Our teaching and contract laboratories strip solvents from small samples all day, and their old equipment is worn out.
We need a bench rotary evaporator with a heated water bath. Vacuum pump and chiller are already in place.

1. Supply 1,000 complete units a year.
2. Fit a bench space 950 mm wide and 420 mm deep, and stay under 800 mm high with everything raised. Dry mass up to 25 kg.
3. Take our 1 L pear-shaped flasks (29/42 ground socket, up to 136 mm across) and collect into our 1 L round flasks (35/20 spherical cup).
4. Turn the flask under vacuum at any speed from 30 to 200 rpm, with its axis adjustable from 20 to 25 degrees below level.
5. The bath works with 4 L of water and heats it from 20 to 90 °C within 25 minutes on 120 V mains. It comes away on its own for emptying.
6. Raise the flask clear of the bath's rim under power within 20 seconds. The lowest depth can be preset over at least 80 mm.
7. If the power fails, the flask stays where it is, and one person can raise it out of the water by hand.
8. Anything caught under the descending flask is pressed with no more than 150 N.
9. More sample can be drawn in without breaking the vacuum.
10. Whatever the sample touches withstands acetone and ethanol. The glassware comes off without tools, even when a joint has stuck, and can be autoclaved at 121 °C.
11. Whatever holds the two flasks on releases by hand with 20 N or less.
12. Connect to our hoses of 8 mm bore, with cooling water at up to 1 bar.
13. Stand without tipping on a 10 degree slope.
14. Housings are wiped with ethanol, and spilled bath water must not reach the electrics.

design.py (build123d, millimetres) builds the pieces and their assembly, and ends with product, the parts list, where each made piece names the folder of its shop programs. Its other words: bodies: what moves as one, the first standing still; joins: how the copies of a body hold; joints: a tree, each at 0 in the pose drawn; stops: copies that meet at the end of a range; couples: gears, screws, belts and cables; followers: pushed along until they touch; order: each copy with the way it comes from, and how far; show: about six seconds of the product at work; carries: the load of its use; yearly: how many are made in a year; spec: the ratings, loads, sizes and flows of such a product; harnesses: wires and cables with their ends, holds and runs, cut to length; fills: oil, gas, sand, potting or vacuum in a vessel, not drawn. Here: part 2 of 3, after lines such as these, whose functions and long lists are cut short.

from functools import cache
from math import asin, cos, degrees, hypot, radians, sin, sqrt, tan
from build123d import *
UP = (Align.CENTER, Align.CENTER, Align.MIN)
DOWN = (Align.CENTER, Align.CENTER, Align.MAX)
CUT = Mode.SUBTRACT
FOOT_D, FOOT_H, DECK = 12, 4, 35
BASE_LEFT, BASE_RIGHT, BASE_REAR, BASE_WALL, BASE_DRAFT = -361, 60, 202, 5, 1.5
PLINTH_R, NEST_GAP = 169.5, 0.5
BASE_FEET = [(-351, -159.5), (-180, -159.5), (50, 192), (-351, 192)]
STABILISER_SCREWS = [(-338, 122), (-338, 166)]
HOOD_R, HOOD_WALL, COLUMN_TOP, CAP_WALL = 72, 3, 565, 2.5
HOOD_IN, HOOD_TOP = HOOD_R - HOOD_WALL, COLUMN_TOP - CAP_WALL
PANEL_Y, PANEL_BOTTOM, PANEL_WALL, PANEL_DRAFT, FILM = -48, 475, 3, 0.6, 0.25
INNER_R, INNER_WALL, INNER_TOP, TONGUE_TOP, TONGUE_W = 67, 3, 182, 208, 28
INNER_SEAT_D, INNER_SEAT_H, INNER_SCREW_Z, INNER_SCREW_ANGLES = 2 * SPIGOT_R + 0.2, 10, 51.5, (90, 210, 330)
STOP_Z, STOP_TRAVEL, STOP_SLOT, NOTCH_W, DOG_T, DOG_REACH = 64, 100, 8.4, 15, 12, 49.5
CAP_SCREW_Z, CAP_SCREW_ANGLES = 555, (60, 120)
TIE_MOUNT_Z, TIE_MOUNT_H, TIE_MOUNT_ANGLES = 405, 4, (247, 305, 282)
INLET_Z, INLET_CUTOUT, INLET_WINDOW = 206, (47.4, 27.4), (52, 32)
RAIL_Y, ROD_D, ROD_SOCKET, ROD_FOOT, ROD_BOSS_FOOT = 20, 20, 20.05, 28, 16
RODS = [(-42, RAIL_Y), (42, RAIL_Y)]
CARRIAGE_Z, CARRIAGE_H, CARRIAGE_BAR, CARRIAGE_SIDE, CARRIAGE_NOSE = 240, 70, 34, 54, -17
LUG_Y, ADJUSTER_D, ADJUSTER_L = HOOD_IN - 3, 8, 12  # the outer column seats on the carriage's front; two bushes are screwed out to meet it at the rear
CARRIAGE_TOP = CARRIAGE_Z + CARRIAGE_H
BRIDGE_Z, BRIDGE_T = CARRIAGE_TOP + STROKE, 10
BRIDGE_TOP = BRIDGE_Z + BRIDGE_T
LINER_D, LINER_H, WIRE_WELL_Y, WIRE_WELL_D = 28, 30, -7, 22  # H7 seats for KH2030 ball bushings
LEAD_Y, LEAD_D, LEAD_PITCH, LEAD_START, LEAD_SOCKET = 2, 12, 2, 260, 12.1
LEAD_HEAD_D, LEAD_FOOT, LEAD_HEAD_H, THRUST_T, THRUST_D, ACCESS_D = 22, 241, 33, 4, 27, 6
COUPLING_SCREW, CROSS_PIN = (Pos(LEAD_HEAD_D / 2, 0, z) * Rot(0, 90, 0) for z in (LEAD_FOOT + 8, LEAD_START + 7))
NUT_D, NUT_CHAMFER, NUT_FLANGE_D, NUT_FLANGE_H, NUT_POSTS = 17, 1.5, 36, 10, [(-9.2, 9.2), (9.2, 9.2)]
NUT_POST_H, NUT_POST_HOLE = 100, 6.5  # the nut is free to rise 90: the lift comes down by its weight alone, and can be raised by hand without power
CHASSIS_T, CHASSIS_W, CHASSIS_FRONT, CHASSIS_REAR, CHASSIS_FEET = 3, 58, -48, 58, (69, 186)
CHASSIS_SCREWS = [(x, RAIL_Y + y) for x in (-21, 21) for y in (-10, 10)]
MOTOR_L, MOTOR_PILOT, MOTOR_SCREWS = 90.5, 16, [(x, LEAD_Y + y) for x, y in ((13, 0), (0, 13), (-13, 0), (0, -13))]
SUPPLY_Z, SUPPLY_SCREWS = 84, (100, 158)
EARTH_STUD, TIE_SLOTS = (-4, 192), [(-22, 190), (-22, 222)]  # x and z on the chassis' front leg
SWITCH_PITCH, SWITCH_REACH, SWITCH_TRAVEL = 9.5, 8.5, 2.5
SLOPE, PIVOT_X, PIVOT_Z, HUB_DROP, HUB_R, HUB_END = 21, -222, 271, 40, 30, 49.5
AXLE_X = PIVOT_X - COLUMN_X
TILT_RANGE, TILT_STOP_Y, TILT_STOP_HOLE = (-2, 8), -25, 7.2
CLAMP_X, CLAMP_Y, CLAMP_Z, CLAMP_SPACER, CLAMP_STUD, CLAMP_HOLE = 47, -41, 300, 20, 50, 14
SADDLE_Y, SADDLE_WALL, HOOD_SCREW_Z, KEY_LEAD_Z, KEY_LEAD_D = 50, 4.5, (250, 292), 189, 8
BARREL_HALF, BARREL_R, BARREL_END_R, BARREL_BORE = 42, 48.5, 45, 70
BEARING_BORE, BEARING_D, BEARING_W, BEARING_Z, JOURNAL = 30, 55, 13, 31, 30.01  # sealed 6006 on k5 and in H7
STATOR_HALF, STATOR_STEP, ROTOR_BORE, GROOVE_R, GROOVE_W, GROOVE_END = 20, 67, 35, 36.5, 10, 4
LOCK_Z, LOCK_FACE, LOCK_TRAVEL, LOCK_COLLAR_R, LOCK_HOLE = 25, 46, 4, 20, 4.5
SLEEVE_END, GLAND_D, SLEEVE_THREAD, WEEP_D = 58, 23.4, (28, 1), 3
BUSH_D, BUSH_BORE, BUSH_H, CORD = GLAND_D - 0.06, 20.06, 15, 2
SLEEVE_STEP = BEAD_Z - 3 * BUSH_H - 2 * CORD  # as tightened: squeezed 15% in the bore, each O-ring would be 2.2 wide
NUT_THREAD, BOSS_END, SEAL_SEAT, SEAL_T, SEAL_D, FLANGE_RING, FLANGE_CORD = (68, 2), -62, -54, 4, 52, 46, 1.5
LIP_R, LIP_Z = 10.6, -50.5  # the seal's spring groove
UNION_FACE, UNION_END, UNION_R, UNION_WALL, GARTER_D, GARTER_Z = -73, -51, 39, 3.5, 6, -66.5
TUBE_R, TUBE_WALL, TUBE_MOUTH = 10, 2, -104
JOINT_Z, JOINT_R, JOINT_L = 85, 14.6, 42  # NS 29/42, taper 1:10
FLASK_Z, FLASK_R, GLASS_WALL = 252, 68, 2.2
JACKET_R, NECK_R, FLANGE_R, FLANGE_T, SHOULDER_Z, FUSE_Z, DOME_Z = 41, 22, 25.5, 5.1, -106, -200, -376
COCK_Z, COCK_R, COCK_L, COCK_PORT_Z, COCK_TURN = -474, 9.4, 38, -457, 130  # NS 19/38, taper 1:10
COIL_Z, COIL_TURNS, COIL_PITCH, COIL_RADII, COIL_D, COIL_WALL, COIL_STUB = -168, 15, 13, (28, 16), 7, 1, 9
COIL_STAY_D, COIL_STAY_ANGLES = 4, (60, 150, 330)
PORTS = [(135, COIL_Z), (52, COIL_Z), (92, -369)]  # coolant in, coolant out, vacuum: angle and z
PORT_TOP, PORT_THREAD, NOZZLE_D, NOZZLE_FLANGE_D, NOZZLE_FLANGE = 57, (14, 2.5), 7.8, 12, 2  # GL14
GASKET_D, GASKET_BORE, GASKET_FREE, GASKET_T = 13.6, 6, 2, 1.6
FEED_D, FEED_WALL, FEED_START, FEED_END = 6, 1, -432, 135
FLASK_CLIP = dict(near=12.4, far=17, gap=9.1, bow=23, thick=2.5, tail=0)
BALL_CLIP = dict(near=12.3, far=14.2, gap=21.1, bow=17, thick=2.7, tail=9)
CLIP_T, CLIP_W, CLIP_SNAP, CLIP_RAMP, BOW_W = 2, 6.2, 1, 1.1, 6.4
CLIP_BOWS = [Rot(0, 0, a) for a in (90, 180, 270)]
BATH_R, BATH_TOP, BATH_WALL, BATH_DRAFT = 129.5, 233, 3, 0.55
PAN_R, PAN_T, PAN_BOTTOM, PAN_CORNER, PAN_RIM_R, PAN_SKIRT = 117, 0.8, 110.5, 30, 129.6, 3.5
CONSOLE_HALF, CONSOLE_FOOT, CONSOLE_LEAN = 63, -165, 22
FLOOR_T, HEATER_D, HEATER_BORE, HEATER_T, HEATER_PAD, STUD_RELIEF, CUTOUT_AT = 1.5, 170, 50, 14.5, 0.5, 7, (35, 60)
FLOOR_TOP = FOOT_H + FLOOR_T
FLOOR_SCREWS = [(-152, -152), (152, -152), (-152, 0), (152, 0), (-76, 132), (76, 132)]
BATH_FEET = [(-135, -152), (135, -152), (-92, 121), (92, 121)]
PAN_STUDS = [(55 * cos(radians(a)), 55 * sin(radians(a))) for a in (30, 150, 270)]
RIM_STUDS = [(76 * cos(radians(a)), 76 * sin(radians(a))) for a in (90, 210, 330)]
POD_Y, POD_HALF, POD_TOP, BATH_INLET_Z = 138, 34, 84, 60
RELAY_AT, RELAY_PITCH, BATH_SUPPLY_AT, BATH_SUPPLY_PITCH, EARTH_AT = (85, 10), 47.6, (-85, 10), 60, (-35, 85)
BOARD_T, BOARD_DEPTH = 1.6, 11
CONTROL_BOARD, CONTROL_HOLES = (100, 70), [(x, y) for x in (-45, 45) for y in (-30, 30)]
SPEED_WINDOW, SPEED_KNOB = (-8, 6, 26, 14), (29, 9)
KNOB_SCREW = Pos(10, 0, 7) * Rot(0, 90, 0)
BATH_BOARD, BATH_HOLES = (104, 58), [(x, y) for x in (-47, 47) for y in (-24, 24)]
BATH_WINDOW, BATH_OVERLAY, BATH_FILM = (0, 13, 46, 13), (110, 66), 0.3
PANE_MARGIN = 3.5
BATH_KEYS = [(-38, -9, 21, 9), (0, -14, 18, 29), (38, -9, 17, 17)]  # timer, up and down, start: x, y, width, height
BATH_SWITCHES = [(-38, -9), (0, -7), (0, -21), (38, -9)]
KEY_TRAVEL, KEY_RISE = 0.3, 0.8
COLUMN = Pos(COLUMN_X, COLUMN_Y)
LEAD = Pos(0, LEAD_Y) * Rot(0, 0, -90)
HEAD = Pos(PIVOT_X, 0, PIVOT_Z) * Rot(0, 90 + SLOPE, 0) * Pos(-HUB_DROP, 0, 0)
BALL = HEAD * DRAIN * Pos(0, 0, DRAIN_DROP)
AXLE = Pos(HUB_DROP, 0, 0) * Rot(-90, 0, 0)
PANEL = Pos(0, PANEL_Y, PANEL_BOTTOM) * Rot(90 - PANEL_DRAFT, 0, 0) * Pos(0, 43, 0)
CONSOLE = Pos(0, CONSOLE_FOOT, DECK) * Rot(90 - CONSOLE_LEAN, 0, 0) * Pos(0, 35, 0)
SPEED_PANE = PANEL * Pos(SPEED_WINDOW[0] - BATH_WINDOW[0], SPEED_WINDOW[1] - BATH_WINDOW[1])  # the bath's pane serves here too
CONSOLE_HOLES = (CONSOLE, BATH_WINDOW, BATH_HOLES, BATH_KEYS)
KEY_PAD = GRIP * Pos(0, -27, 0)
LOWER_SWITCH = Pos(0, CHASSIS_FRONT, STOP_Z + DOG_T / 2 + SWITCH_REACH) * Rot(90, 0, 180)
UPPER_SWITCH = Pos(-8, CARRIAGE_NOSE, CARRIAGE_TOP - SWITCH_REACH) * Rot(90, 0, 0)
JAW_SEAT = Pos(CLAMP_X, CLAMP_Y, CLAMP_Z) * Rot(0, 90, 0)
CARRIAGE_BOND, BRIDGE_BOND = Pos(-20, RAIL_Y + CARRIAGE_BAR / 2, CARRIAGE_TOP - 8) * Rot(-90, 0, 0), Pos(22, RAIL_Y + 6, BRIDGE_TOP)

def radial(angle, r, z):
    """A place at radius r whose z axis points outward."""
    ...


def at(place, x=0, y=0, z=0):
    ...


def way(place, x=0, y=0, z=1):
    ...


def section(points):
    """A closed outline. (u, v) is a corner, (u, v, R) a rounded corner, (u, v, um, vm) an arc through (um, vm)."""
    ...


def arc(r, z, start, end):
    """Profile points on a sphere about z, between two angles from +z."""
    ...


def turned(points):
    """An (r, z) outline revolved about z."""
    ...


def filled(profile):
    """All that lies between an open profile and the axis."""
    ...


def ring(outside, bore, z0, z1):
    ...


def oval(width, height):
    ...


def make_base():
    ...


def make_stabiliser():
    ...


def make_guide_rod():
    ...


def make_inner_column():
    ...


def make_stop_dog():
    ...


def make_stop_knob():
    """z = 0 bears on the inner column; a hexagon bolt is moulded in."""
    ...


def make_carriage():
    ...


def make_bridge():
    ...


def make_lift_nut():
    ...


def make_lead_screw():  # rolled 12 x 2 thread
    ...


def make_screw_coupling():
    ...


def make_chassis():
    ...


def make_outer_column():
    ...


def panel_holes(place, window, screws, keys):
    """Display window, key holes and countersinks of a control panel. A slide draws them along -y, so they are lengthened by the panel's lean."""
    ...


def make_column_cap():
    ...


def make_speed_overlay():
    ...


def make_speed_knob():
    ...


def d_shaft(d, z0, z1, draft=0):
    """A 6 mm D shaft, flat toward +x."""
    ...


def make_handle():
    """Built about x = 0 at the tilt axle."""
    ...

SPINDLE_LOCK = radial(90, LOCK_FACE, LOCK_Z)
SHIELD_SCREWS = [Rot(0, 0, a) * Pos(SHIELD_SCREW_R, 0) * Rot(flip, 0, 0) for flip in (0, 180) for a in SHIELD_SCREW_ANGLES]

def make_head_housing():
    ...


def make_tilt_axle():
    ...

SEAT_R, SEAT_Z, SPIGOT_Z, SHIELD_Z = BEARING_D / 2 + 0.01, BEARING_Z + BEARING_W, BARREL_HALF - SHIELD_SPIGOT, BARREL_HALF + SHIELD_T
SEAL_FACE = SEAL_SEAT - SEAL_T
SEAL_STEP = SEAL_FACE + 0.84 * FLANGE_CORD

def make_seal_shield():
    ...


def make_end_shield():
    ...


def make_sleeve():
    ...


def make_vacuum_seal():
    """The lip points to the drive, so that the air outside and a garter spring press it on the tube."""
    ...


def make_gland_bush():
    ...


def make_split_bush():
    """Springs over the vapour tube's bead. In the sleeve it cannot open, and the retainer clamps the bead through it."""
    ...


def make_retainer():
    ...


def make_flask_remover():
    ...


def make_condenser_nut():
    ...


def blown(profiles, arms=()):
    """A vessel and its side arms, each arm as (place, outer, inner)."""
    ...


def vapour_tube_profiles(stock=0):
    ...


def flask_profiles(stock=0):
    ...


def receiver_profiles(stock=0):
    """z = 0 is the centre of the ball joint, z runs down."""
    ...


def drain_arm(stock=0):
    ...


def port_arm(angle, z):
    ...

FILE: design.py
def jacket_profiles(stock=0):
    bore = NECK_R - 3
    return ([(JACKET_R, FUSE_Z), (JACKET_R, SHOULDER_Z, 12), (NECK_R, SHOULDER_Z + 3, 5), (NECK_R, SEAL_FACE - FLANGE_T - 1.3, 2), (FLANGE_R, SEAL_FACE - FLANGE_T, 1), (FLANGE_R, SEAL_FACE + stock)],
            [(JACKET_R - GLASS_WALL, FUSE_Z - 1), (JACKET_R - GLASS_WALL, SHOULDER_Z - 2, 10), (bore, SHOULDER_Z + 1, 7), (bore, SEAL_FACE + 1)])


def dome_profiles(stock=0):
    end = COCK_Z + COCK_L
    return ([(13, COCK_Z), (13.5, COCK_Z + 1), (13.5, COCK_Z + 4), (12, COCK_Z + 6), (11, end), (11, DOME_Z - 40, 4), *arc(JACKET_R, DOME_Z, 157, 90), (JACKET_R, FUSE_Z)],
            [(COCK_R - stock + 0.05, COCK_Z - 1), (COCK_R - stock - COCK_L / 20, end), (8.8, end + 4), (8.8, DOME_Z - 38.3, 6),
             *arc(JACKET_R - GLASS_WALL, DOME_Z, 157, 90), (JACKET_R - GLASS_WALL, FUSE_Z + 1)])


INLET_ARM = (radial(0, 0, COCK_PORT_Z), [(3.2, 10), (2.7, 30)], [(1.5, 6), (1.5, 31)])
COCK_FLATS = [radial(COCK_TURN + a, 3.5, COCK_Z - 15) for a in (-90, 90)]


def cock_profiles(stock=0):
    end = COCK_Z + COCK_L
    return ([(13, COCK_Z - 22, 1), (13, COCK_Z - 10, 1), (COCK_R + 0.15 + stock, COCK_Z - 10), (COCK_R + 0.15 + stock, COCK_Z - 3), (COCK_R + stock - COCK_L / 20, end), (5, end + 4), (5, end + 18)],
            [(2, COCK_PORT_Z - 2), (2, end + 3),
             (FEED_D / 2 - 0.05, end + 3), (FEED_D / 2 - 0.05, end + 16), (FEED_D / 2 + 0.6, end + 19)])  # grips the feed tube over 12


def make_vapour_tube():
    return blown(vapour_tube_profiles())


def make_flask():
    return blown(flask_profiles())


def make_receiver():
    return blown(receiver_profiles())


def make_condenser_jacket():
    necks = [port_arm(*port) for port in PORTS[:2]]
    with BuildPart() as jacket:
        add(blown(jacket_profiles(), [drain_arm(), *necks]))
        for place, outer, _ in coil_stubs():
            with Locations(place):
                add(filled(outer))
        for place, _, inner in coil_stubs() + necks:
            with Locations(place):
                add(filled(inner), mode=CUT)
    return jacket.part


def make_condenser_dome():
    with BuildPart() as dome:
        add(blown(dome_profiles(), [port_arm(*PORTS[2]), INLET_ARM]))
        for place, rod in coil_stays():
            with Locations(place):
                add(filled(rod))
    return dome.part


def make_feed_cock():
    """A PTFE plug, which does not seize in its glass socket; two flats leave a grip."""
    with BuildPart() as cock:
        add(blown(cock_profiles()))
        with Locations(COCK_FLATS):
            Box(18, 30, 12, align=UP, mode=CUT)
        with Locations(radial(COCK_TURN, COCK_R, COCK_PORT_Z)):
            Hole(1.5, 9)
    return cock.part


def coil_lead(port):
    """A coil end leaves its helix along the tangent and meets the jacket under a port: the place there (z points back along the tangent), its distance and angle from the helix."""
    wall, r = JACKET_R - GLASS_WALL / 2, COIL_RADII[port]
    slant = degrees(asin(r / wall))
    return Rot(0, 0, PORTS[port][0]) * Pos(wall, 0, COIL_Z) * radial(180 + (-slant, slant)[port], 0, 0), sqrt(wall**2 - r**2), 90 - slant


def coil_stubs():  # the coil is fused to these
    return [(coil_lead(port)[0], [(COIL_D / 2, 0), (COIL_D / 2, COIL_STUB)], [(COIL_D / 2 - COIL_WALL - 0.2, -0.5), (COIL_D / 2 - COIL_WALL, COIL_STUB + 1)]) for port in (0, 1)]


def coil_stays():
    """Glass rods from the wall, fused to the coil's last turn."""
    start, r = PORTS[0][0] + coil_lead(0)[2], COIL_STAY_D / 2
    return [(radial(a, 0, COIL_Z - COIL_PITCH * (COIL_TURNS - 1 + (a - start) % 360 / 360)), [(r, COIL_RADII[0] + COIL_D / 2), (r, JACKET_R - GLASS_WALL / 2)]) for a in COIL_STAY_ANGLES]


def coil_path():
    """Start and moves of the double coil. A move is a straight length, or (angle, radius, pitch)."""
    (outer, inner), straight = COIL_RADII, 1.6 * COIL_D
    (entry, first, a), (_, last, b) = coil_lead(0), coil_lead(1)
    back = 360 * (COIL_TURNS - 1) + (PORTS[1][0] - PORTS[0][0] - a - b - 180) % 360
    start = Pos(at(entry, z=COIL_STUB)) * Rot(0, 0, PORTS[0][0] + a)
    return start, [first - COIL_STUB, (360 * COIL_TURNS, outer, -COIL_PITCH), straight, (180, (outer + inner) / 2, 0), straight,
                   (back, inner, COIL_TURNS * COIL_PITCH * 360 / back), last - COIL_STUB]


def make_condenser_coil():
    here, moves = coil_path()
    with BuildSketch(Plane.XZ) as bore:
        Circle(COIL_D / 2)
        Circle(COIL_D / 2 - COIL_WALL, mode=CUT)
    lengths = []
    for move in moves:
        if isinstance(move, tuple):
            angle, r, pitch = move
            count = int(angle // 360) + 1
            angle, centre = angle / count, Pos(-r, 0)
            step = centre * Rot(0, 0, angle) * centre.inverse() * Pos(0, 0, pitch * angle / 360)
            if pitch:
                turn = Helix(abs(pitch), abs(pitch) * angle / 360, r, lefthand=pitch < 0)
                length = sweep(bore.sketch, centre * Rot(180 * (pitch < 0), 0, 0) * turn, is_frenet=True)
            else:
                length = revolve(bore.sketch, Axis(centre.position, (0, 0, 1)), angle)
        else:
            count, step, length = 1, Pos(0, move), extrude(bore.sketch, -move)
        for _ in range(count):
            lengths.append(here * length)
            here *= step
    ends = [max(lengths[i].faces().filter_by(GeomType.PLANE), key=lambda f: hypot(f.center().X, f.center().Y)) for i in (0, -1)]
    return Solid(Shell([f for length in lengths for f in length.faces().filter_by(GeomType.PLANE, reverse=True)] + ends)).fix()


def make_feed_tube():
    return ring(FEED_D, FEED_D - 2 * FEED_WALL, FEED_START, FEED_END)


def make_port_cap():
    """z = 0 is the rim of the GL14 neck."""
    r, ceiling = PORT_THREAD[0] / 2, GASKET_T + NOZZLE_FLANGE
    with BuildPart() as cap:
        with BuildSketch(Plane.XY.offset(-10)):
            Circle(10)
            with PolarLocations(10.5, 18, 10):
                Circle(1, mode=CUT)
        extrude(amount=12 + ceiling, taper=1)
        add(filled([(r, -10), (r, ceiling), (NOZZLE_D / 2 + 0.2, ceiling), (NOZZLE_D / 2 + 0.3, ceiling + 2)]), mode=CUT)
    return cap.part


def make_port_gasket():
    return ring(GASKET_D, GASKET_BORE, 0, GASKET_FREE)


NOZZLE_RISE, BARB_L = 13, 16
BARB = Pos(0, 0, NOZZLE_RISE) * Rot(0, 90, 0)
NOZZLE_BORES = [(2.6, 0), (2.4, NOZZLE_RISE + 1), (1.2, NOZZLE_RISE + 2.3)], [(2, 0), (2.5, BARB_L)]


def make_hose_nozzle():
    """Elbow with a 9 mm barb for hose of 8 mm bore."""
    with BuildPart() as nozzle:
        add(filled([(NOZZLE_D / 2, 0), *arc(NOZZLE_D / 2, NOZZLE_RISE, 90, 0)]))
        with Locations(BARB):
            add(filled([(3.7, 0), (3.7, 6), (4.5, 6.2), (3.7, 11), (4.5, 11.2), (3.6, BARB_L)]))
            add(filled(NOZZLE_BORES[1]), mode=CUT)
        add(filled(NOZZLE_BORES[0]), mode=CUT)
    return nozzle.part


def make_nozzle_flange():
    """Welded on the nozzle's stem once that has passed through its cap."""
    return ring(NOZZLE_FLANGE_D, NOZZLE_D, 0, NOZZLE_FLANGE)


def joint_clip(near, far, gap, bow, thick, tail):
    """Two open rings at z = 0 and z = gap, sprung together by three bows; the mouth faces +x. Drawn free, a few tenths closer than the glass."""
    with BuildPart() as arch:
        with BuildSketch(Plane.YZ):
            w, t = BOW_W / 2, thick / 2
            add(section([(w, 0.4 - t), (w, t - 0.4), (0, t), (-w, t - 0.4), (-w, 0.4 - t), (0, -t)]))  # six-sided bows
        revolve(axis=Axis((0, 0, gap / 2), (0, -1, 0)), revolution_arc=180)
    with BuildPart() as clip:
        add(clip_ring(near, bow), rotation=(180, 0, 0))
        with Locations((0, 0, gap)):
            add(clip_ring(far, bow))
        with Locations(CLIP_BOWS), Locations((bow, 0)):
            add(arch.part)
        if tail:
            with BuildSketch(Plane.XY.offset(gap + CLIP_T)), Locations((-bow, 0)):
                Rectangle(2.8, 3.6)
            extrude(amount=tail, taper=1)
    return clip.part


def clip_ramp():
    """What a ring's tips lack on their inner face: a lead-in for the rims of the glass."""
    start = BOW_W / 2 + 0.5
    with BuildPart() as ramp:
        with BuildSketch(Plane.XZ):
            add(section([(start, 0), (100, 0), (100, CLIP_RAMP), (start + 4, CLIP_RAMP)]))
        extrude(amount=100, both=True)
    return ramp.part


def clip_ring(r, bow):
    mouth = r - CLIP_SNAP
    lip = sqrt(r**2 - mouth**2) + 0.8
    with BuildPart() as jaws:
        with BuildSketch():
            Circle(r + CLIP_W)
            with Locations(CLIP_BOWS):
                Rectangle(bow + 2, BOW_W + 0.6, align=(Align.MIN, Align.CENTER))
            Circle(r, mode=CUT)
            add(section([(0, -mouth), (lip, -mouth), (lip + 21, -mouth - 14), (lip + 21, mouth + 14), (lip, mouth), (0, mouth)]), mode=CUT)
        extrude(amount=CLIP_T, taper=3)
        add(clip_ramp(), mode=CUT)
    return jaws.part


def make_flask_clip():
    return joint_clip(**FLASK_CLIP)


def make_receiver_clip():
    return joint_clip(**BALL_CLIP)


# ---------------------------------------------------------------- bath

def plinth_plan(inset):
    r = PLINTH_R - inset
    return section([(-r, -r, 5 - inset), (r, -r, 5 - inset), (r, 0), (-r, 0, 0, r)])


@cache
def bath_body(inset):
    """Plinth, drum, console and inlet pod. With an inset it is their hollow."""
    r, deck, top = BATH_R - inset, DECK - inset, BATH_TOP - inset
    with BuildPart() as body:
        with BuildSketch(Plane.XY.offset(deck)), Locations((0, -135)):
            Rectangle(2 * (CONSOLE_HALF - inset), 70)
        extrude(amount=145, taper=1)
        split(bisect_by=Plane(CONSOLE).offset(-inset), keep=Keep.BOTTOM)
        with BuildPart() as plinth:
            with BuildSketch(Plane.XY.offset(FOOT_H)):
                add(plinth_plan(inset))
            extrude(amount=deck - FOOT_H, taper=1)
            fillet(plinth.edges().group_by(Axis.Z)[-1], 1 if inset else 3)
        add(filled([(r + 6, deck - 1), (r + 6, deck), (r, deck, 2 + inset), (r - (top - deck) * tan(radians(BATH_DRAFT)), top)]))
        with BuildSketch(Plane.XY.offset(deck)), Locations((0, POD_Y - 15 - inset)):
            Rectangle(2 * (POD_HALF - inset), 30)
        extrude(amount=POD_TOP - DECK, taper=BATH_DRAFT)
    return body.part


BATH_INLET = Pos(0, POD_Y, DECK) * Rot(BATH_DRAFT - 90, 0, 0) * Pos(0, DECK - BATH_INLET_Z)


def pane_plan(play=0):
    with BuildSketch() as plan, Locations(BATH_WINDOW[:2]):
        RectangleRounded(*[size + 2 * (PANE_MARGIN + play) for size in BATH_WINDOW[2:]], 1)
    return plan.sketch


def pane_seat(place=CONSOLE, lean=CONSOLE_LEAN):
    with BuildPart() as seat:
        extrude(place * pane_plan(0.3), FILM / cos(radians(lean)), dir=(0, 1, 0))
    return seat.part


def make_display_pane():
    """Clear film bonded all round to the overlay's back; it seals the window."""
    with BuildPart() as pane:
        extrude(pane_plan(), FILM)
    return pane.part


def make_bath_shell():
    with BuildPart() as shell:
        add(bath_body(0))
        add(bath_body(BATH_WALL), mode=CUT)
        add(filled([(PAN_R + 5.1, BATH_TOP - 4), (PAN_R + 5, BATH_TOP)]), mode=CUT)
        with BuildSketch(Plane.XY.offset(POD_TOP)), Locations((0, POD_Y - 1.8)):
            Rectangle(2 * POD_HALF - 2, 2)  # rib that leads spills past the inlet
        extrude(amount=7, taper=1)
        with Locations(*FLOOR_SCREWS):
            add(turned([(1.4, FLOOR_TOP), (3.6, FLOOR_TOP), (3.9, DECK - 2), (0, DECK - 2), (0, DECK - 4), (1.15, DECK - 4)]))
        add(panel_holes(*CONSOLE_HOLES), mode=CUT)
        add(pane_seat(), mode=CUT)
        with BuildSketch(Plane(BATH_INLET).offset(-BATH_WALL - 0.5)):
            Rectangle(*INLET_CUTOUT)
        extrude(amount=2 * BATH_WALL, dir=(0, 1, 0), mode=CUT)
    return shell.part


def pan_profile(t):
    """The pan's dry side (t = 0) or wet side (t = its thickness), from the axis to the rim's edge."""
    return [(0, PAN_BOTTOM + t), (PAN_R + PAN_T - t, PAN_BOTTOM + t, PAN_CORNER - t), (PAN_R + PAN_T - t, BATH_TOP + t, 3.2 + t),
            (PAN_RIM_R + t, BATH_TOP + t, 2 + t), (PAN_RIM_R + t, BATH_TOP - PAN_SKIRT)]


def make_pan():
    return turned(pan_profile(0) + pan_profile(PAN_T)[::-1])


def heater_plan(hole):
    with BuildSketch() as plan:
        Circle(HEATER_D / 2)
        Circle(HEATER_BORE / 2, mode=CUT)
        with Locations(*PAN_STUDS, *RIM_STUDS):
            Circle(hole / 2, mode=CUT)
    return plan.sketch


def make_heater_pad():
    """Soft gap filler, 3 W/mK: it follows the drawn pan and passes 1000 W with 8 K."""
    with BuildPart() as pad:
        extrude(heater_plan(STUD_RELIEF), HEATER_PAD)
    return pad.part


RELAY_SCREWS = [(RELAY_AT[0], RELAY_AT[1] + s * RELAY_PITCH / 2) for s in (-1, 1)]
BATH_SUPPLY_SCREWS = [(BATH_SUPPLY_AT[0], BATH_SUPPLY_AT[1] + s * BATH_SUPPLY_PITCH / 2) for s in (-1, 1)]
FLOOR_STUDS = RELAY_SCREWS + BATH_SUPPLY_SCREWS + [EARTH_AT]


def floor_plan():
    with BuildSketch() as plan:
        add(plinth_plan(BATH_WALL + 0.7))
        for places, d in ((FLOOR_SCREWS + PAN_STUDS, 4.5), (FLOOR_STUDS, 4)):
            with Locations(*places):
                Circle(d / 2, mode=CUT)
        with Locations((0, -90)), GridLocations(10, 0, 9, 1):
            SlotOverall(30, 3, rotation=90, mode=CUT)
    return plan.sketch


def make_bath_floor():
    with BuildPart() as floor:
        extrude(floor_plan(), FLOOR_T)
    return floor.part


def bath_window():
    with BuildSketch() as window, Locations(BATH_WINDOW[:2]):
        RectangleRounded(*BATH_WINDOW[2:], 1.2)  # round corners
    return window.sketch


def key_pillows(z):
    """The embossing over the keys, on the film's back (z = 0) or face (z = its thickness)."""
    with BuildPart() as pillows:
        for x, y, width, height in BATH_KEYS:
            with BuildSketch(Plane.XY.offset(z)), Locations((x, y)):
                add(oval(width + 2.2 + 0.8 * z, height + 2.2 + 0.8 * z))
            extrude(amount=KEY_RISE, taper=45)
    return pillows.part


def make_bath_overlay():
    """The film is unbroken over the keys, so that spills stay out of their holes."""
    with BuildPart() as overlay:
        Box(*BATH_OVERLAY, BATH_FILM, align=UP)
        extrude(bath_window(), BATH_FILM, mode=CUT)
        add(key_pillows(BATH_FILM))
        add(key_pillows(0), mode=CUT)
    return overlay.part


def make_key_mat():
    """Lies behind the console's wall (z = 0); a pip under each key stands 0.2 off its switch."""
    with BuildPart() as mat:
        with BuildSketch():
            for x, y, width, height in BATH_KEYS:
                with Locations((x, y)):
                    add(oval(width + 5, height + 5))
            with Locations((0, BATH_KEYS[0][1])):
                Rectangle(76, 8)
        extrude(amount=-1)
        for x, y, width, height in BATH_KEYS:
            with BuildSketch(), Locations((x, y)):
                add(oval(width, height))
            extrude(amount=BATH_WALL + KEY_RISE, taper=2)
        with Locations(*BATH_SWITCHES):
            add(filled([(1.8, -2.8), (2, -1)]))
        with Locations((-19, BATH_KEYS[0][1]), (19, BATH_KEYS[0][1])):
            add(filled([(2.2, BATH_WALL - BOARD_DEPTH), (2.5, -1)]))
    return mat.part


# ---------------------------------------------------------------- bought parts

HEADS = {"ISO4762": {4: (7, 4), 5: (8.5, 5), 8: (13, 8)}, "ISO7045": {2: (4, 1.6), 3: (5.6, 2.4), 4: (8, 3.1)}, "TAPPING": {2.9: (5.5, 2.4), 3.5: (6.6, 2.9)}}


def make_screw(name):
    standard, size = name.split()
    d, length = map(float, size.lstrip("M").split("x"))
    if standard == "ISO10642":
        return filled([(d / 2, -length), (d / 2, -0.62 * d), (1.12 * d, 0)])
    if standard == "ISO4026":
        return ring(d, 0, -length, 0)
    head, height = HEADS[standard][d]
    return filled([(d / 2, -length), (d / 2, 0), (head / 2, 0), (head / 2, height, height / 4), (0, height)])


def make_hexagon(flats, bore, height):
    with BuildPart() as nut:
        with BuildSketch():
            RegularPolygon(flats / 2, 6, major_radius=False)
            if bore:
                Circle(bore / 2, mode=CUT)
        extrude(amount=height)
    return nut.part


def make_stop_bolt():
    with BuildPart() as bolt:
        add(make_hexagon(10, 0, 4))
        Cylinder(3, 25, align=DOWN)
    return bolt.part


def make_lift_motor():
    """Planetary gear motor; z = 0 is its mounting face."""
    with BuildPart() as motor:
        add(filled([(15.5, -MOTOR_L), (15.5, -33.5), (16, -33.5), (16, 0), (MOTOR_PILOT / 2, 0), (MOTOR_PILOT / 2, 3)]))
        Hole(3.03, 10)
        with Locations([(x, y - LEAD_Y) for x, y in MOTOR_SCREWS]):
            Hole(1.5, 6)
    return motor.part


def make_lift_motor_shaft():
    with BuildPart() as shaft:
        add(ring(5.96, 0, -10, 7))
        add(d_shaft(5.96, 7, 20))
    return shaft.part


def make_stator():
    """Its leads leave a block on the end winding."""
    with BuildPart() as stator:
        add(ring(BARREL_BORE - 0.06, 45, -STATOR_HALF, STATOR_HALF))
        with Locations((26, 0, STATOR_HALF)):
            Box(5, 14, 8, align=UP)
    return stator.part


def make_spindle_lock():
    with BuildPart() as body:
        add(make_hexagon(10, 4.06, 4))
        add(ring(8, 4.06, LOCK_COLLAR_R + 1 - LOCK_FACE, 0))
    return body.part


def make_lock_button():
    return filled([(2, LOCK_COLLAR_R + 0.6 - LOCK_FACE), (2, 4 + LOCK_TRAVEL), (5, 4 + LOCK_TRAVEL), (5, 8 + LOCK_TRAVEL, 1), (0, 8 + LOCK_TRAVEL)])


def make_drive_supply():
    with BuildPart() as supply:
        with Locations((0, CHASSIS_FRONT + CHASSIS_T + 15, SUPPLY_Z)):
            Box(52, 30, 90, align=UP)
        with Locations([Pos(0, CHASSIS_FRONT + CHASSIS_T, z) * Rot(90, 0, 0) for z in SUPPLY_SCREWS]):
            Hole(1.5, 6)
    return supply.part


def make_inlet():
    """Snap-in C14 inlet with fuse and switch; z = 0 is the panel's face."""
    with BuildPart() as inlet:
        Box(50, 30, 2, align=UP)
        Box(INLET_CUTOUT[0] - 0.1, INLET_CUTOUT[1] - 0.1, 20, align=DOWN)
        with Locations((17, 0, 2)):
            Box(10, 18, 3, align=UP)
        with Locations((-8, 3, 2)):
            Box(24.5, 16.5, 17, align=DOWN, mode=CUT)
            with Locations((-7, 2, -17), (7, 2, -17), (0, -2, -17)):
                Box(2, 4, 14, align=UP)
        with Locations((0, 0, -3.1)):
            Box(INLET_CUTOUT[0] + 1, 8, 2, align=DOWN)
    return inlet.part


def make_tie_mount():
    """Its foam back follows the outer column's bore."""
    with BuildPart() as mount:
        with Locations((HOOD_IN, 0)):
            Box(2 * TIE_MOUNT_H, 4, 9)
            Box(2 * TIE_MOUNT_H - 2, 4, 5, mode=CUT)
            Box(2.4, 12, 12)
        Cylinder(HOOD_IN, 12, rotation=(0, 0, 180), mode=Mode.INTERSECT)
    return mount.part


def make_limit_switch():
    """Lies on z = 0, screw holes along x, plunger toward +y."""
    with BuildPart() as switch:
        with Locations((0, 2.5)):
            Box(20, 10, 6.4, align=UP)
        with GridLocations(SWITCH_PITCH, 0, 2, 1):
            Hole(1.1)
        with Locations((0, SWITCH_REACH - 3, 3.2)):
            Box(3.1, 6, 3.1, mode=CUT)
    return switch.part


def make_plunger():
    with BuildPart() as plunger, Locations((0, SWITCH_REACH - 3, 3.2)):
        Box(3, 6, 3)
    return plunger.part


def make_grommet():
    """Its lips follow the outer column's wall."""
    with BuildPart() as grommet:
        hole = Pos(AXLE_X, 0, KEY_LEAD_Z) * Rot(90, 0, 0)
        add(hole * ring(KEY_LEAD_D + 3, KEY_LEAD_D - 3, 0, HOOD_R + 2))
        add(ring(2 * HOOD_R, 2 * HOOD_IN, 0, HOOD_TOP), mode=CUT)
        add(hole * ring(KEY_LEAD_D, KEY_LEAD_D - 3, 0, HOOD_R + 2))
        add(ring(2 * HOOD_R + 2, 2 * HOOD_IN - 2, 0, HOOD_TOP), mode=Mode.INTERSECT)
    return grommet.part


def make_clamp_knob():
    """Star knob with an M8 stud; z = 0 bears on the spacer."""
    with BuildPart() as knob:
        add(filled([(3, -CLAMP_STUD), (4, 1 - CLAMP_STUD), (4, 0), (8, 0), (8, 10)]))
        with BuildSketch(Plane.XY.offset(10)):
            Circle(25)
            with PolarLocations(29, 7):
                Circle(8, mode=CUT)
        extrude(amount=14)
    return knob.part


def arrow_key(grow=0):
    return section([(-5.5 - grow, 3 - grow, 1), (5.5 + grow, 3 - grow, 1), (0, 12 + 2 * grow, 1)])


def make_key_pad():
    with BuildPart() as pad:
        extrude(oval(18, 29), 1.2)
        with BuildSketch(Plane.XY.offset(0.4)), PolarLocations(0, 2):
            add(arrow_key(0.1))
        extrude(amount=1, mode=CUT)
    return pad.part


def make_lift_key():
    with BuildPart() as key:
        with BuildSketch(Plane.XY.offset(0.4 + KEY_TRAVEL)):
            add(arrow_key())
        extrude(amount=0.9)
    return key.part


def make_display(window, pane=0):
    """LED module whose face lies against the overlay, at z = 0, or against its pane."""
    with BuildPart() as display, Locations((*window[:2], -pane)):
        Box(window[2] + 2.6, window[3] + 2.6, BOARD_DEPTH - pane, align=DOWN)
    return display.part


def make_potentiometer():
    with BuildPart() as pot:
        with Locations((0, 0, -BOARD_DEPTH)):
            Box(10, 11, 7, align=UP)
        Cylinder(3.03, 8, align=DOWN, mode=CUT)
    return pot.part


def make_potentiometer_shaft():
    with BuildPart() as shaft:
        add(ring(6, 0, -8, 1))
        add(d_shaft(6, 1, 11))
    return shaft.part


def make_board(size, holes):
    with BuildPart() as board:
        Box(*size, BOARD_T, align=UP)
        with Locations(*holes):
            Hole(1.6)
    return board.part


def make_control_board():
    with BuildPart() as board:
        add(make_board(CONTROL_BOARD, CONTROL_HOLES))
        with Locations((-SPEED_KNOB[0], SPEED_KNOB[1])), GridLocations(0, 8.8, 1, 2):
            Hole(1.1)
    return board.part


def make_bath_board():
    return make_board(BATH_BOARD, BATH_HOLES)


def make_heater():
    """Cast-in ring heater with a terminal block; z = 0 lies against the pad."""
    with BuildPart() as heater:
        extrude(heater_plan(4.5), -HEATER_T)
        with Locations(*PAN_STUDS, *RIM_STUDS):
            Hole(STUD_RELIEF / 2, 1)
        with Locations((*CUTOUT_AT, -HEATER_T)):
            Hole(2, 8)
        with Locations((-5, 60, -HEATER_T)):
            Box(36, 14, 12, align=DOWN)
    return heater.part


def make_cutout():
    return filled([(8, -11), (8, 0), (2, 0), (2, 6)])


def make_sensor():
    with BuildPart() as sensor:
        add(make_hexagon(10, 0, 14))
        Hole(2, 10)
    return sensor.part


def make_module(width, length, height, pitch):
    """An encased unit with a screw flange at each end."""
    with BuildPart() as unit:
        Box(width, pitch + 11, 3, align=UP)
        Box(width, length, height, align=UP)
        with GridLocations(0, pitch, 1, 2):
            Hole(2.25)
    return unit.part


# ---------------------------------------------------------------- assembly

FLIP = Rot(180, 0, 0)
FRONT, REAR = Rot(90, 0, 0), Rot(-90, 0, 0)
COLUMN_BONDS = [COLUMN * radial(90, HOOD_R, z) for z in HOOD_SCREW_Z]  # toothed washers cut the paint and earth the outer column
STRAP_BONDS = [COLUMN * place * Pos(0, 0, 0.8) for place in (CARRIAGE_BOND, BRIDGE_BOND)]  # a lead between these earths bridge, rods and base
DIAL = COLUMN * PANEL * Pos(SPEED_KNOB)
KNOB = DIAL * Pos(0, 0, 1) * Rot(0, 0, -90)
SCREWS = {  # those in the lift and the head go in with thread locker
    "Stabiliser screw": ("ISO10642 M6x20", [Pos(x, y, FOOT_H) * FLIP for x, y in STABILISER_SCREWS]),
    "Rod screw": ("ISO4762 M8x25", [COLUMN * Pos(x, y, ROD_BOSS_FOOT) * FLIP for x, y in RODS]),
    "Bridge screw": ("ISO4762 M8x25", [COLUMN * Pos(x, y, BRIDGE_TOP) for x, y in RODS]),
    "Inner column screw": ("ISO10642 M3x10", [COLUMN * radial(a, INNER_R, INNER_SCREW_Z) for a in INNER_SCREW_ANGLES]),
    "Earth screw": ("ISO7045 M4x8", [place * Pos(0, 0, 0.5) for place in STRAP_BONDS]),
    "Chassis screw": ("ISO4762 M4x10", [COLUMN * Pos(x, y, CARRIAGE_Z - CHASSIS_T) * FLIP for x, y in CHASSIS_SCREWS]),
    "Motor screw": ("ISO10642 M3x8", [COLUMN * Pos(x, y, CARRIAGE_Z) for x, y in MOTOR_SCREWS]),
    "Supply screw": ("ISO7045 M3x8", [COLUMN * Pos(0, CHASSIS_FRONT, z) * FRONT for z in SUPPLY_SCREWS]),
    "Set screw": ("ISO4026 M4x8", [COLUMN * LEAD * COUPLING_SCREW * Pos(0, 0, -1.02)]),
    "Knob screw": ("ISO4026 M2x8", [KNOB * KNOB_SCREW]),
    "Switch screw": ("ISO7045 M2x10", [COLUMN * switch * Pos(s * SWITCH_PITCH / 2, 0, 6.4) for switch in (LOWER_SWITCH, UPPER_SWITCH) for s in (-1, 1)]),
    "Column screw": ("ISO7045 M4x12", [place * Pos(0, 0, 0.5) for place in COLUMN_BONDS]),
    "Handle screw": ("ISO10642 M4x20", [Pos(PIVOT_X, SADDLE_Y, z) * FRONT for z in HOOD_SCREW_Z]),
    "Tilt stop screw": ("ISO4762 M5x20", [COLUMN * Pos(CARRIAGE_SIDE, TILT_STOP_Y, PIVOT_Z) * Rot(0, 90, 0)]),
    "Cap screw": ("TAPPING 2.9x9.5", [COLUMN * radial(a, HOOD_R, CAP_SCREW_Z) for a in CAP_SCREW_ANGLES]),
    "Board screw": ("ISO10642 M3x16", [COLUMN * PANEL * Pos(p) for p in CONTROL_HOLES] + [CONSOLE * Pos(p) for p in BATH_HOLES]),
    "Shield screw": ("ISO10642 M3x12", [HEAD * place * Pos(0, 0, SHIELD_Z) for place in SHIELD_SCREWS]),
    "Floor screw": ("TAPPING 3.5x13", [Pos(x, y, FOOT_H) * FLIP for x, y in FLOOR_SCREWS]),
    "Pillar screw": ("ISO7045 M4x10", [Pos(x, y, FOOT_H) * FLIP for x, y in PAN_STUDS]),
}
BOARD_POSTS = SCREWS["Board screw"][1]
BEHIND = Pos(0, 0, -BOARD_DEPTH) * Rot(0, 180, 0)
NECKS = [HEAD * radial(angle, PORT_TOP, z) for angle, z in PORTS]
NOZZLES = [neck * Pos(0, 0, GASKET_T) * Rot(0, 0, turn) for neck, turn in zip(NECKS, (-55, 10, -90))]
PAD = Pos(PIVOT_X, 0) * KEY_PAD
CLAMP = COLUMN * JAW_SEAT * Pos(0, 0, CLAMP_SPACER)
STOP_KNOB = COLUMN * radial(270, sqrt(INNER_R**2 - (STOP_SLOT / 2)**2), STOP_Z)
ADJUSTERS = [COLUMN * radial(90, sqrt(HOOD_IN**2 - (ADJUSTER_D / 2)**2), z) for z in HOOD_SCREW_Z]
LIFT_MOTOR = COLUMN * Pos(0, LEAD_Y, CARRIAGE_Z - CHASSIS_T)
CHASSIS_STUD = COLUMN * Pos(EARTH_STUD[0], CHASSIS_FRONT, EARTH_STUD[1]) * REAR
EARTH_LUGS = [Pos(*EARTH_AT, FLOOR_TOP + 0.8), CHASSIS_STUD * Pos(0, 0, CHASSIS_T + 0.8)]
STAND_INLET = COLUMN * Pos(0, CHASSIS_REAR, INLET_Z) * REAR * Rot(0, 0, 180)
FLASK_CLIP_AT = HEAD * Pos(0, 0, JOINT_Z - 4.8) * Rot(0, 0, 70)
BALL_CLIP_AT = BALL * Pos(0, 0, -6.25) * Rot(0, 0, 100)
HEATER_Z = PAN_BOTTOM - HEATER_PAD - HEATER_T


def screws(name):
    size, places = SCREWS[name]
    screw = make_screw(size)
    return [place * screw for place in places]


if __name__ == "__main__":
    foot, rod, liner = filled([(FOOT_D / 2 - 1, -FOOT_H), (FOOT_D / 2, 0)]), make_guide_rod(), ring(LINER_D + 0.04, ROD_D + 0.02, 0, LINER_H)
    switch, plunger, inlet, key, tie_mount = make_limit_switch(), make_plunger(), make_inlet(), make_lift_key(), make_tie_mount()
    inner_race, outer_race = ring(38, BEARING_BORE, 0, BEARING_W), ring(BEARING_D, 38.2, 0, BEARING_W)
    nut_post = filled([(2.5, -9.5), (2.5, 0), (3, 0), (3, NUT_POST_H), (5, NUT_POST_H), (5, NUT_POST_H + 4.5)])
    adjuster, washer = ring(ADJUSTER_D, 4, -ADJUSTER_L, 0), ring(8, 4.3, 0, 0.5)
    bush, o_ring, pane = make_gland_bush(), Torus(TUBE_R / 2 + GLAND_D / 4, CORD / 2), make_display_pane()
    cap, gasket, nozzle, flange = make_port_cap(), make_port_gasket(), make_hose_nozzle(), make_nozzle_flange()
    stud, nut_m4, nut_m3 = ring(4, 0, 0, 10), make_hexagon(7, 4, 3.2), make_hexagon(5.5, 3, 2.4)
    spacer, weld_stud, pillar = ring(6, 3.2, 0, 8), filled([(2, -25), (2, -0.8), (2.75, -0.8), (2.75, 0)]), make_hexagon(8, 4, HEATER_Z - FLOOR_TOP)
    assembly = Compound(children=[
        make_base(),  # Base-1
        Pos(0, 0, FOOT_H) * make_stabiliser(),  # Stabiliser-1

        *[Pos(x, y, FOOT_H) * foot for x, y in [*BASE_FEET, (BASE_LEFT - 36, 160), *BATH_FEET]],  # Foot
        *[COLUMN * Pos(p) * rod for p in RODS],  # Guide rod
        COLUMN * make_inner_column(),  # Inner column-1
        COLUMN * Pos(0, 0, STOP_Z - DOG_T / 2) * make_stop_dog(),  # Stop dog-1
        STOP_KNOB * make_stop_knob(),  # Stop knob-1
        STOP_KNOB * Pos(0, 0, 8) * make_stop_bolt(),  # Stop bolt-1
        COLUMN * Pos(0, 0, BRIDGE_Z) * make_bridge(),  # Bridge-1
        COLUMN * Pos(0, LEAD_Y, BRIDGE_TOP) * make_lift_nut(),  # Lift nut-1
        *[COLUMN * Pos(x, LEAD_Y + y, BRIDGE_TOP) * nut_post for x, y in NUT_POSTS],  # Nut post
        COLUMN * make_carriage(),  # Carriage-1
        *[COLUMN * Pos(x, y, z) * liner for z in (CARRIAGE_Z, CARRIAGE_TOP - LINER_H) for x, y in RODS],  # Slide bush
        *[place * adjuster for place in ADJUSTERS],  # Adjusting bush
        COLUMN * make_chassis(),  # Chassis-1
        LIFT_MOTOR * make_lift_motor(),  # Lift motor-1
        LIFT_MOTOR * Rot(*LEAD.orientation) * make_lift_motor_shaft(),  # Lift motor shaft-1
        COLUMN * LEAD * make_lead_screw(),  # Lead screw-1
        COLUMN * LEAD * make_screw_coupling(),  # Screw coupling-1
        COLUMN * LEAD * CROSS_PIN * ring(4.06, 2.4, -21, -1),  # Cross pin-1
        COLUMN * Pos(0, LEAD_Y, LEAD_FOOT + LEAD_HEAD_H) * ring(26, 12.2, 0, THRUST_T),  # Thrust bearing-1
        COLUMN * make_drive_supply(),  # Drive supply-1
        *[place * inlet for place in (STAND_INLET, BATH_INLET)],  # Mains inlet
        *[COLUMN * place * switch for place in (LOWER_SWITCH, UPPER_SWITCH)],  # Limit switch
        *[COLUMN * place * plunger for place in (LOWER_SWITCH, UPPER_SWITCH * Pos(0, SWITCH_TRAVEL))],  # Switch plunger
        COLUMN * make_outer_column(),  # Outer column-1
        *[COLUMN * Rot(0, 0, a) * Pos(0, 0, TIE_MOUNT_Z) * tie_mount for a in TIE_MOUNT_ANGLES],  # Tie mount
        COLUMN * make_grommet(),  # Grommet-1
        COLUMN * make_column_cap(),  # Column cap-1
        COLUMN * PANEL * make_speed_overlay(),  # Speed overlay-1
        COLUMN * PANEL * BEHIND * make_control_board(),  # Control board-1
        COLUMN * PANEL * make_display(SPEED_WINDOW, FILM),  # Speed display-1
        DIAL * make_potentiometer(),  # Potentiometer-1
        KNOB * Pos(0, 0, -1) * make_potentiometer_shaft(),  # Potentiometer shaft-1
        KNOB * make_speed_knob(),  # Speed knob-1
        DIAL * Pos(0, 0, -PANEL_WALL / 2) * Torus(3.74, 0.9),  # Knob O-ring-1
        Pos(PIVOT_X, 0) * make_handle(),  # Handle-1
        PAD * make_key_pad(),  # Key pad-1
        *[PAD * Rot(0, 0, a) * key for a in (0, 180)],  # Lift key
        CLAMP * make_clamp_knob(),  # Tilt clamp knob-1
        CLAMP * ring(12, 8.2, -CLAMP_SPACER, 0),  # Clamp spacer-1
        HEAD * make_head_housing(),  # Head housing-1
        HEAD * AXLE * make_tilt_axle(),  # Tilt axle-1
        HEAD * make_seal_shield(),  # Seal shield-1
        HEAD * make_end_shield(),  # End shield-1
        HEAD * SPINDLE_LOCK * make_spindle_lock(),  # Spindle lock-1
        HEAD * SPINDLE_LOCK * make_lock_button(),  # Lock button-1
        HEAD * make_stator(),  # Motor stator-1
        HEAD * ring(44, ROTOR_BORE, -STATOR_HALF, STATOR_HALF),  # Motor rotor-1
        HEAD * make_sleeve(),  # Sleeve-1
        *[HEAD * Pos(0, 0, z) * inner_race for z in (-SEAT_Z, BEARING_Z)],  # Bearing inner ring
        *[HEAD * Pos(0, 0, z) * outer_race for z in (-SEAT_Z, BEARING_Z)],  # Bearing outer ring
        *[HEAD * Pos(0, 0, SLEEVE_STEP + i * (BUSH_H + CORD)) * bush for i in range(3)],  # Gland bush
        *[HEAD * Pos(0, 0, SLEEVE_STEP + i * (BUSH_H + CORD) - CORD / 2) * o_ring for i in (1, 2)],  # O-ring
        HEAD * make_split_bush(),  # Split bush-1
        HEAD * make_retainer(),  # Retainer-1
        HEAD * make_flask_remover(),  # Flask remover-1
        HEAD * make_vapour_tube(),  # Vapour tube-1
        HEAD * make_vacuum_seal(),  # Vacuum seal-1
        HEAD * Pos(0, 0, LIP_Z) * Torus(LIP_R + 0.88, 0.9),  # Lip spring-1
        HEAD * Pos(0, 0, (SEAL_FACE + SEAL_STEP) / 2) * Torus((FLANGE_RING + FLANGE_CORD) / 2, FLANGE_CORD / 2),  # Flange O-ring-1
        HEAD * make_condenser_nut(),  # Condenser nut-1
        HEAD * Pos(0, 0, GARTER_Z) * Torus(NECK_R + GARTER_D / 2, GARTER_D / 2),  # Coil ring-1
        HEAD * make_condenser_jacket(),  # Condenser jacket-1
        HEAD * make_condenser_coil(),  # Condenser coil-1
        HEAD * make_condenser_dome(),  # Condenser dome-1
        HEAD * make_feed_cock(),  # Feed cock-1
        HEAD * make_feed_tube(),  # Feed tube-1
        *[neck * cap for neck in NECKS],  # Port cap
        *[neck * Pos(0, 0, (GASKET_T - GASKET_FREE) / 2) * gasket for neck in NECKS],  # Port gasket
        *[place * nozzle for place in NOZZLES],  # Hose nozzle
        *[place * flange for place in NOZZLES],  # Nozzle flange
        HEAD * make_flask(),  # Flask-1
        FLASK_CLIP_AT * make_flask_clip(),  # Flask clip-1
        BALL * make_receiver(),  # Receiver-1
        BALL_CLIP_AT * make_receiver_clip(),  # Receiver clip-1
        make_bath_shell(),  # Bath shell-1
        make_pan(),  # Pan-1
        *[Pos(x, y, PAN_BOTTOM) * weld_stud for x, y in PAN_STUDS + RIM_STUDS],  # Weld stud
        Pos(0, 0, PAN_BOTTOM) * ring(4, 0, -8, 0),  # Sensor stud-1
        Pos(0, 0, PAN_BOTTOM - HEATER_PAD) * make_heater_pad(),  # Heater pad-1
        Pos(0, 0, PAN_BOTTOM - HEATER_PAD) * make_heater(),  # Heater-1
        *[Pos(x, y, HEATER_Z) * FLIP * nut_m4 for x, y in RIM_STUDS],  # Rim nut
        Pos(*CUTOUT_AT, HEATER_Z) * make_cutout(),  # Thermal cut-out-1
        Pos(0, 0, PAN_BOTTOM) * FLIP * make_sensor(),  # Temperature sensor-1
        *[Pos(x, y, FLOOR_TOP) * pillar for x, y in PAN_STUDS],  # Pillar
        Pos(0, 0, FOOT_H) * make_bath_floor(),  # Bath floor-1
        Pos(*RELAY_AT, FLOOR_TOP) * make_module(44, 36, 24, RELAY_PITCH),  # Relay-1
        Pos(*BATH_SUPPLY_AT, FLOOR_TOP) * make_module(34, 48, 24, BATH_SUPPLY_PITCH),  # Bath supply-1
        *[place * stud for place in [*[Pos(x, y, FOOT_H) for x, y in FLOOR_STUDS], CHASSIS_STUD]],  # Clinch stud
        *[Pos(x, y, FLOOR_TOP + 3) * nut_m4 for x, y in FLOOR_STUDS[:4]],  # Unit nut
        *[place * washer for place in EARTH_LUGS + COLUMN_BONDS + STRAP_BONDS],  # Lock washer
        *[lug * Pos(0, 0, 0.5) * nut_m4 for lug in EARTH_LUGS],  # Earth nut
        CONSOLE * make_bath_overlay(),  # Bath overlay-1
        CONSOLE * Pos(0, 0, -BATH_WALL) * make_key_mat(),  # Key mat-1
        CONSOLE * BEHIND * make_bath_board(),  # Bath board-1
        CONSOLE * make_display(BATH_WINDOW, FILM),  # Bath display-1
        *[place * Pos(0, 0, -FILM) * pane for place in (CONSOLE, COLUMN * SPEED_PANE)],  # Display pane
        *[post * Pos(0, 0, -BOARD_DEPTH) * spacer for post in BOARD_POSTS],  # Board spacer
        *[post * Pos(0, 0, -BOARD_DEPTH - BOARD_T) * FLIP * nut_m3 for post in BOARD_POSTS],  # Board nut
        *screws("Stabiliser screw"),  # Stabiliser screw
        *screws("Rod screw"),  # Rod screw
        *screws("Bridge screw"),  # Bridge screw
        *screws("Inner column screw"),  # Inner column screw
        *screws("Earth screw"),  # Earth screw
        *screws("Chassis screw"),  # Chassis screw
        *screws("Motor screw"),  # Motor screw
        *screws("Supply screw"),  # Supply screw
        *screws("Set screw"),  # Set screw
        *screws("Knob screw"),  # Knob screw
        *screws("Switch screw"),  # Switch screw
        *screws("Column screw"),  # Column screw
        *screws("Handle screw"),  # Handle screw
        *screws("Tilt stop screw"),  # Tilt stop screw
        *screws("Cap screw"),  # Cap screw
        *screws("Board screw"),  # Board screw
        *screws("Shield screw"),  # Shield screw
        *screws("Floor screw"),  # Floor screw
        *screws("Pillar screw"),  # Pillar screw
    ])


def copies(name, *numbers):
    return [f"{name}-{n}" for n in numbers or range(1, len(SCREWS[name][1]) + 1)]


def put(names, toward=None, travel=30, **words):
    return {"put": [names] if isinstance(names, str) else names, **({"from": toward, "travel": travel} if toward else {}), **words}


def drive(name, *numbers):
    """Steps that put screws in, each along its own axis."""
    return [put(copy, way(SCREWS[name][1][int(copy.split("-")[1]) - 1]), 26) for copy in copies(name, *numbers)]


def group(name, *steps):
    return {"group": name, "steps": list(steps)}


def joint(name, kind, on, moves, place, span=None, **words):
    return {"name": name, "type": kind, "on": on, "moves": moves, "at": at(place), "axis": way(place), **({"range": list(span)} if span else {}), **words}


def thread(male, size, z0, z1):
    return {"male": male, "d": size[0], "pitch": size[1], "from": [0, 0, z0], "to": [0, 0, z1]}


def port_threads(ports):
    return [{**thread(True, PORT_THREAD, 0, 0), "from": at(radial(a, PORT_TOP, z)), "to": at(radial(a, PORT_TOP - 11, z))} for a, z in ports]


IVORY, IVORY_PLASTIC, GLASS = "#dcdcd2 paint", "#dcdcd2 plastic", "borosilicate glass 3.3"
MADE = {
    "Base": ("aluminium A356", IVORY), "Stabiliser": ("mild steel S235", IVORY), "Guide rod": ("hardened shaft steel", "chrome"),
    "Inner column": ("aluminium 6063-T6", "aluminium"), "Stop dog": ("aluminium 6061-T6", "aluminium"), "Stop knob": ("PA6-GF30", IVORY_PLASTIC),
    "Bridge": ("mild steel S235", "zinc steel"), "Lift nut": ("bronze CuSn12", "bronze"), "Lead screw": ("stainless steel 304", "stainless steel"),
    "Screw coupling": ("stainless steel 303", "stainless steel"),
    "Carriage": ("aluminium 6061-T6", "aluminium"), "Chassis": ("aluminium 5052-H32", "aluminium"), "Outer column": ("aluminium 6063-T6", IVORY),
    "Column cap": ("ABS V0", "#ecece6 plastic"), "Speed overlay": ("PET", "#5f555c plastic"), "Control board": ("FR4", "green plastic"),
    "Speed knob": ("ABS", "#323a62 plastic"), "Handle": ("PA6-GF30", IVORY_PLASTIC), "Head housing": ("aluminium A356", "#eeefec paint"),
    "Tilt axle": ("stainless steel 303", "stainless steel"), "Seal shield": ("aluminium 6061-T6", "nickel"), "End shield": ("aluminium 6061-T6", "nickel"),
    "Sleeve": ("stainless steel 303", "stainless steel"), "Gland bush": ("acetal (POM)", "white plastic"), "Retainer": ("PP-GF30", "black plastic"),
    "Split bush": ("acetal (POM)", "white plastic"), "Nozzle flange": ("PP", "white plastic"), "Display pane": ("PET", "clear"),
    "Heater pad": ("silicone", "grey rubber"),  # a ceramic-filled grade
    "Flask remover": ("PP", "#3d3670 plastic"), "Vacuum seal": ("PTFE", "#3a3530 plastic"), "Condenser nut": ("PP-GF30", "#7d7a6e plastic"),
    "Vapour tube": (GLASS, "clear"), "Condenser jacket": (GLASS, "clear"), "Condenser coil": (GLASS, "clear"), "Condenser dome": (GLASS, "clear"),
    "Feed cock": ("PTFE", "white plastic"), "Flask": (GLASS, "clear"), "Receiver": (GLASS, "clear"), "Feed tube": ("PTFE", "#c5d2ee plastic"),
    "Port cap": ("PP", "white plastic"), "Port gasket": ("rubber FFKM", "black rubber"), "Hose nozzle": ("PP", "white plastic"),
    "Flask clip": ("acetal (POM)", "black plastic"), "Receiver clip": ("acetal (POM)", "#c4532e plastic"),
    "Bath shell": ("PBT-GF30 V0", IVORY_PLASTIC),
    "Pan": ("stainless steel 304", "#35302c paint"),  # the dark coat is PTFE
    "Bath floor": ("galvanised steel DX51D", "zinc steel"),
    "Bath overlay": ("PET", "#b9adb0 plastic"), "Key mat": ("silicone", "#cfc6c8 plastic"), "Bath board": ("FR4", "green plastic"),
}
BOUGHT = {  # pieces of one unit: what is ordered, finish, grams
    ("Lift motor", "Lift motor shaft"): ("planetary gear motor 32 mm, 24 V 18 W, 240 rpm, 0.5 Nm", "zinc steel", (300, 6)),
    ("Motor stator", "Motor rotor"): ("frameless brushless motor 24 V 25 W with Hall sensors, 70 x 40, 0.5 Nm", "blackened steel", (520, 160)),
    ("Drive supply",): ("enclosed power supply 120 V to 24 V 60 W", "black plastic", (220,)),
    ("Bath supply",): ("encased power supply 120 V to 5 V 3 W", "black plastic", (45,)),
    ("Mains inlet",): ("snap-in mains inlet IEC C14 with fuse and switch, 250 V 10 A", "black plastic", (30,)),  # fuse links: T2A in the stand, T10A in the bath
    ("Limit switch", "Switch plunger"): ("subminiature long-stroke limit switch 30 V 0.1 A", "black plastic", (2, 0.1)),
    ("Potentiometer", "Potentiometer shaft"): ("potentiometer 10k, 9 mm, 6 mm D shaft", "zinc steel", (3, 1)),
    ("Key pad", "Lift key"): ("membrane switch with two dome keys and leads, 24 V 50 mA", "#b9a8ac plastic", (1, 0.1)),
    ("Speed display",): ("3-digit LED display module 5 V 0.15 W", "#4d4d50 plastic", (6,)),
    ("Bath display",): ("4-digit LED display module 5 V 0.2 W", "#352b2e plastic", (9,)),
    ("Heater",): ("cast-in ring heater 120 V 1000 W", "aluminium", (820,)),
    ("Thermal cut-out",): ("bimetal thermal cut-out 150 C, 250 V 16 A, M4 stud", "black plastic", (8,)),
    ("Temperature sensor",): ("NTC temperature sensor 10k, M4 socket", "brass", (6,)),
    ("Relay",): ("solid-state relay 240 V 25 A, input 3 to 32 V", "black plastic", (80,)),
    ("Tilt clamp knob",): ("star knob 50 with M8 x 50 stud", "black plastic", (52,)),
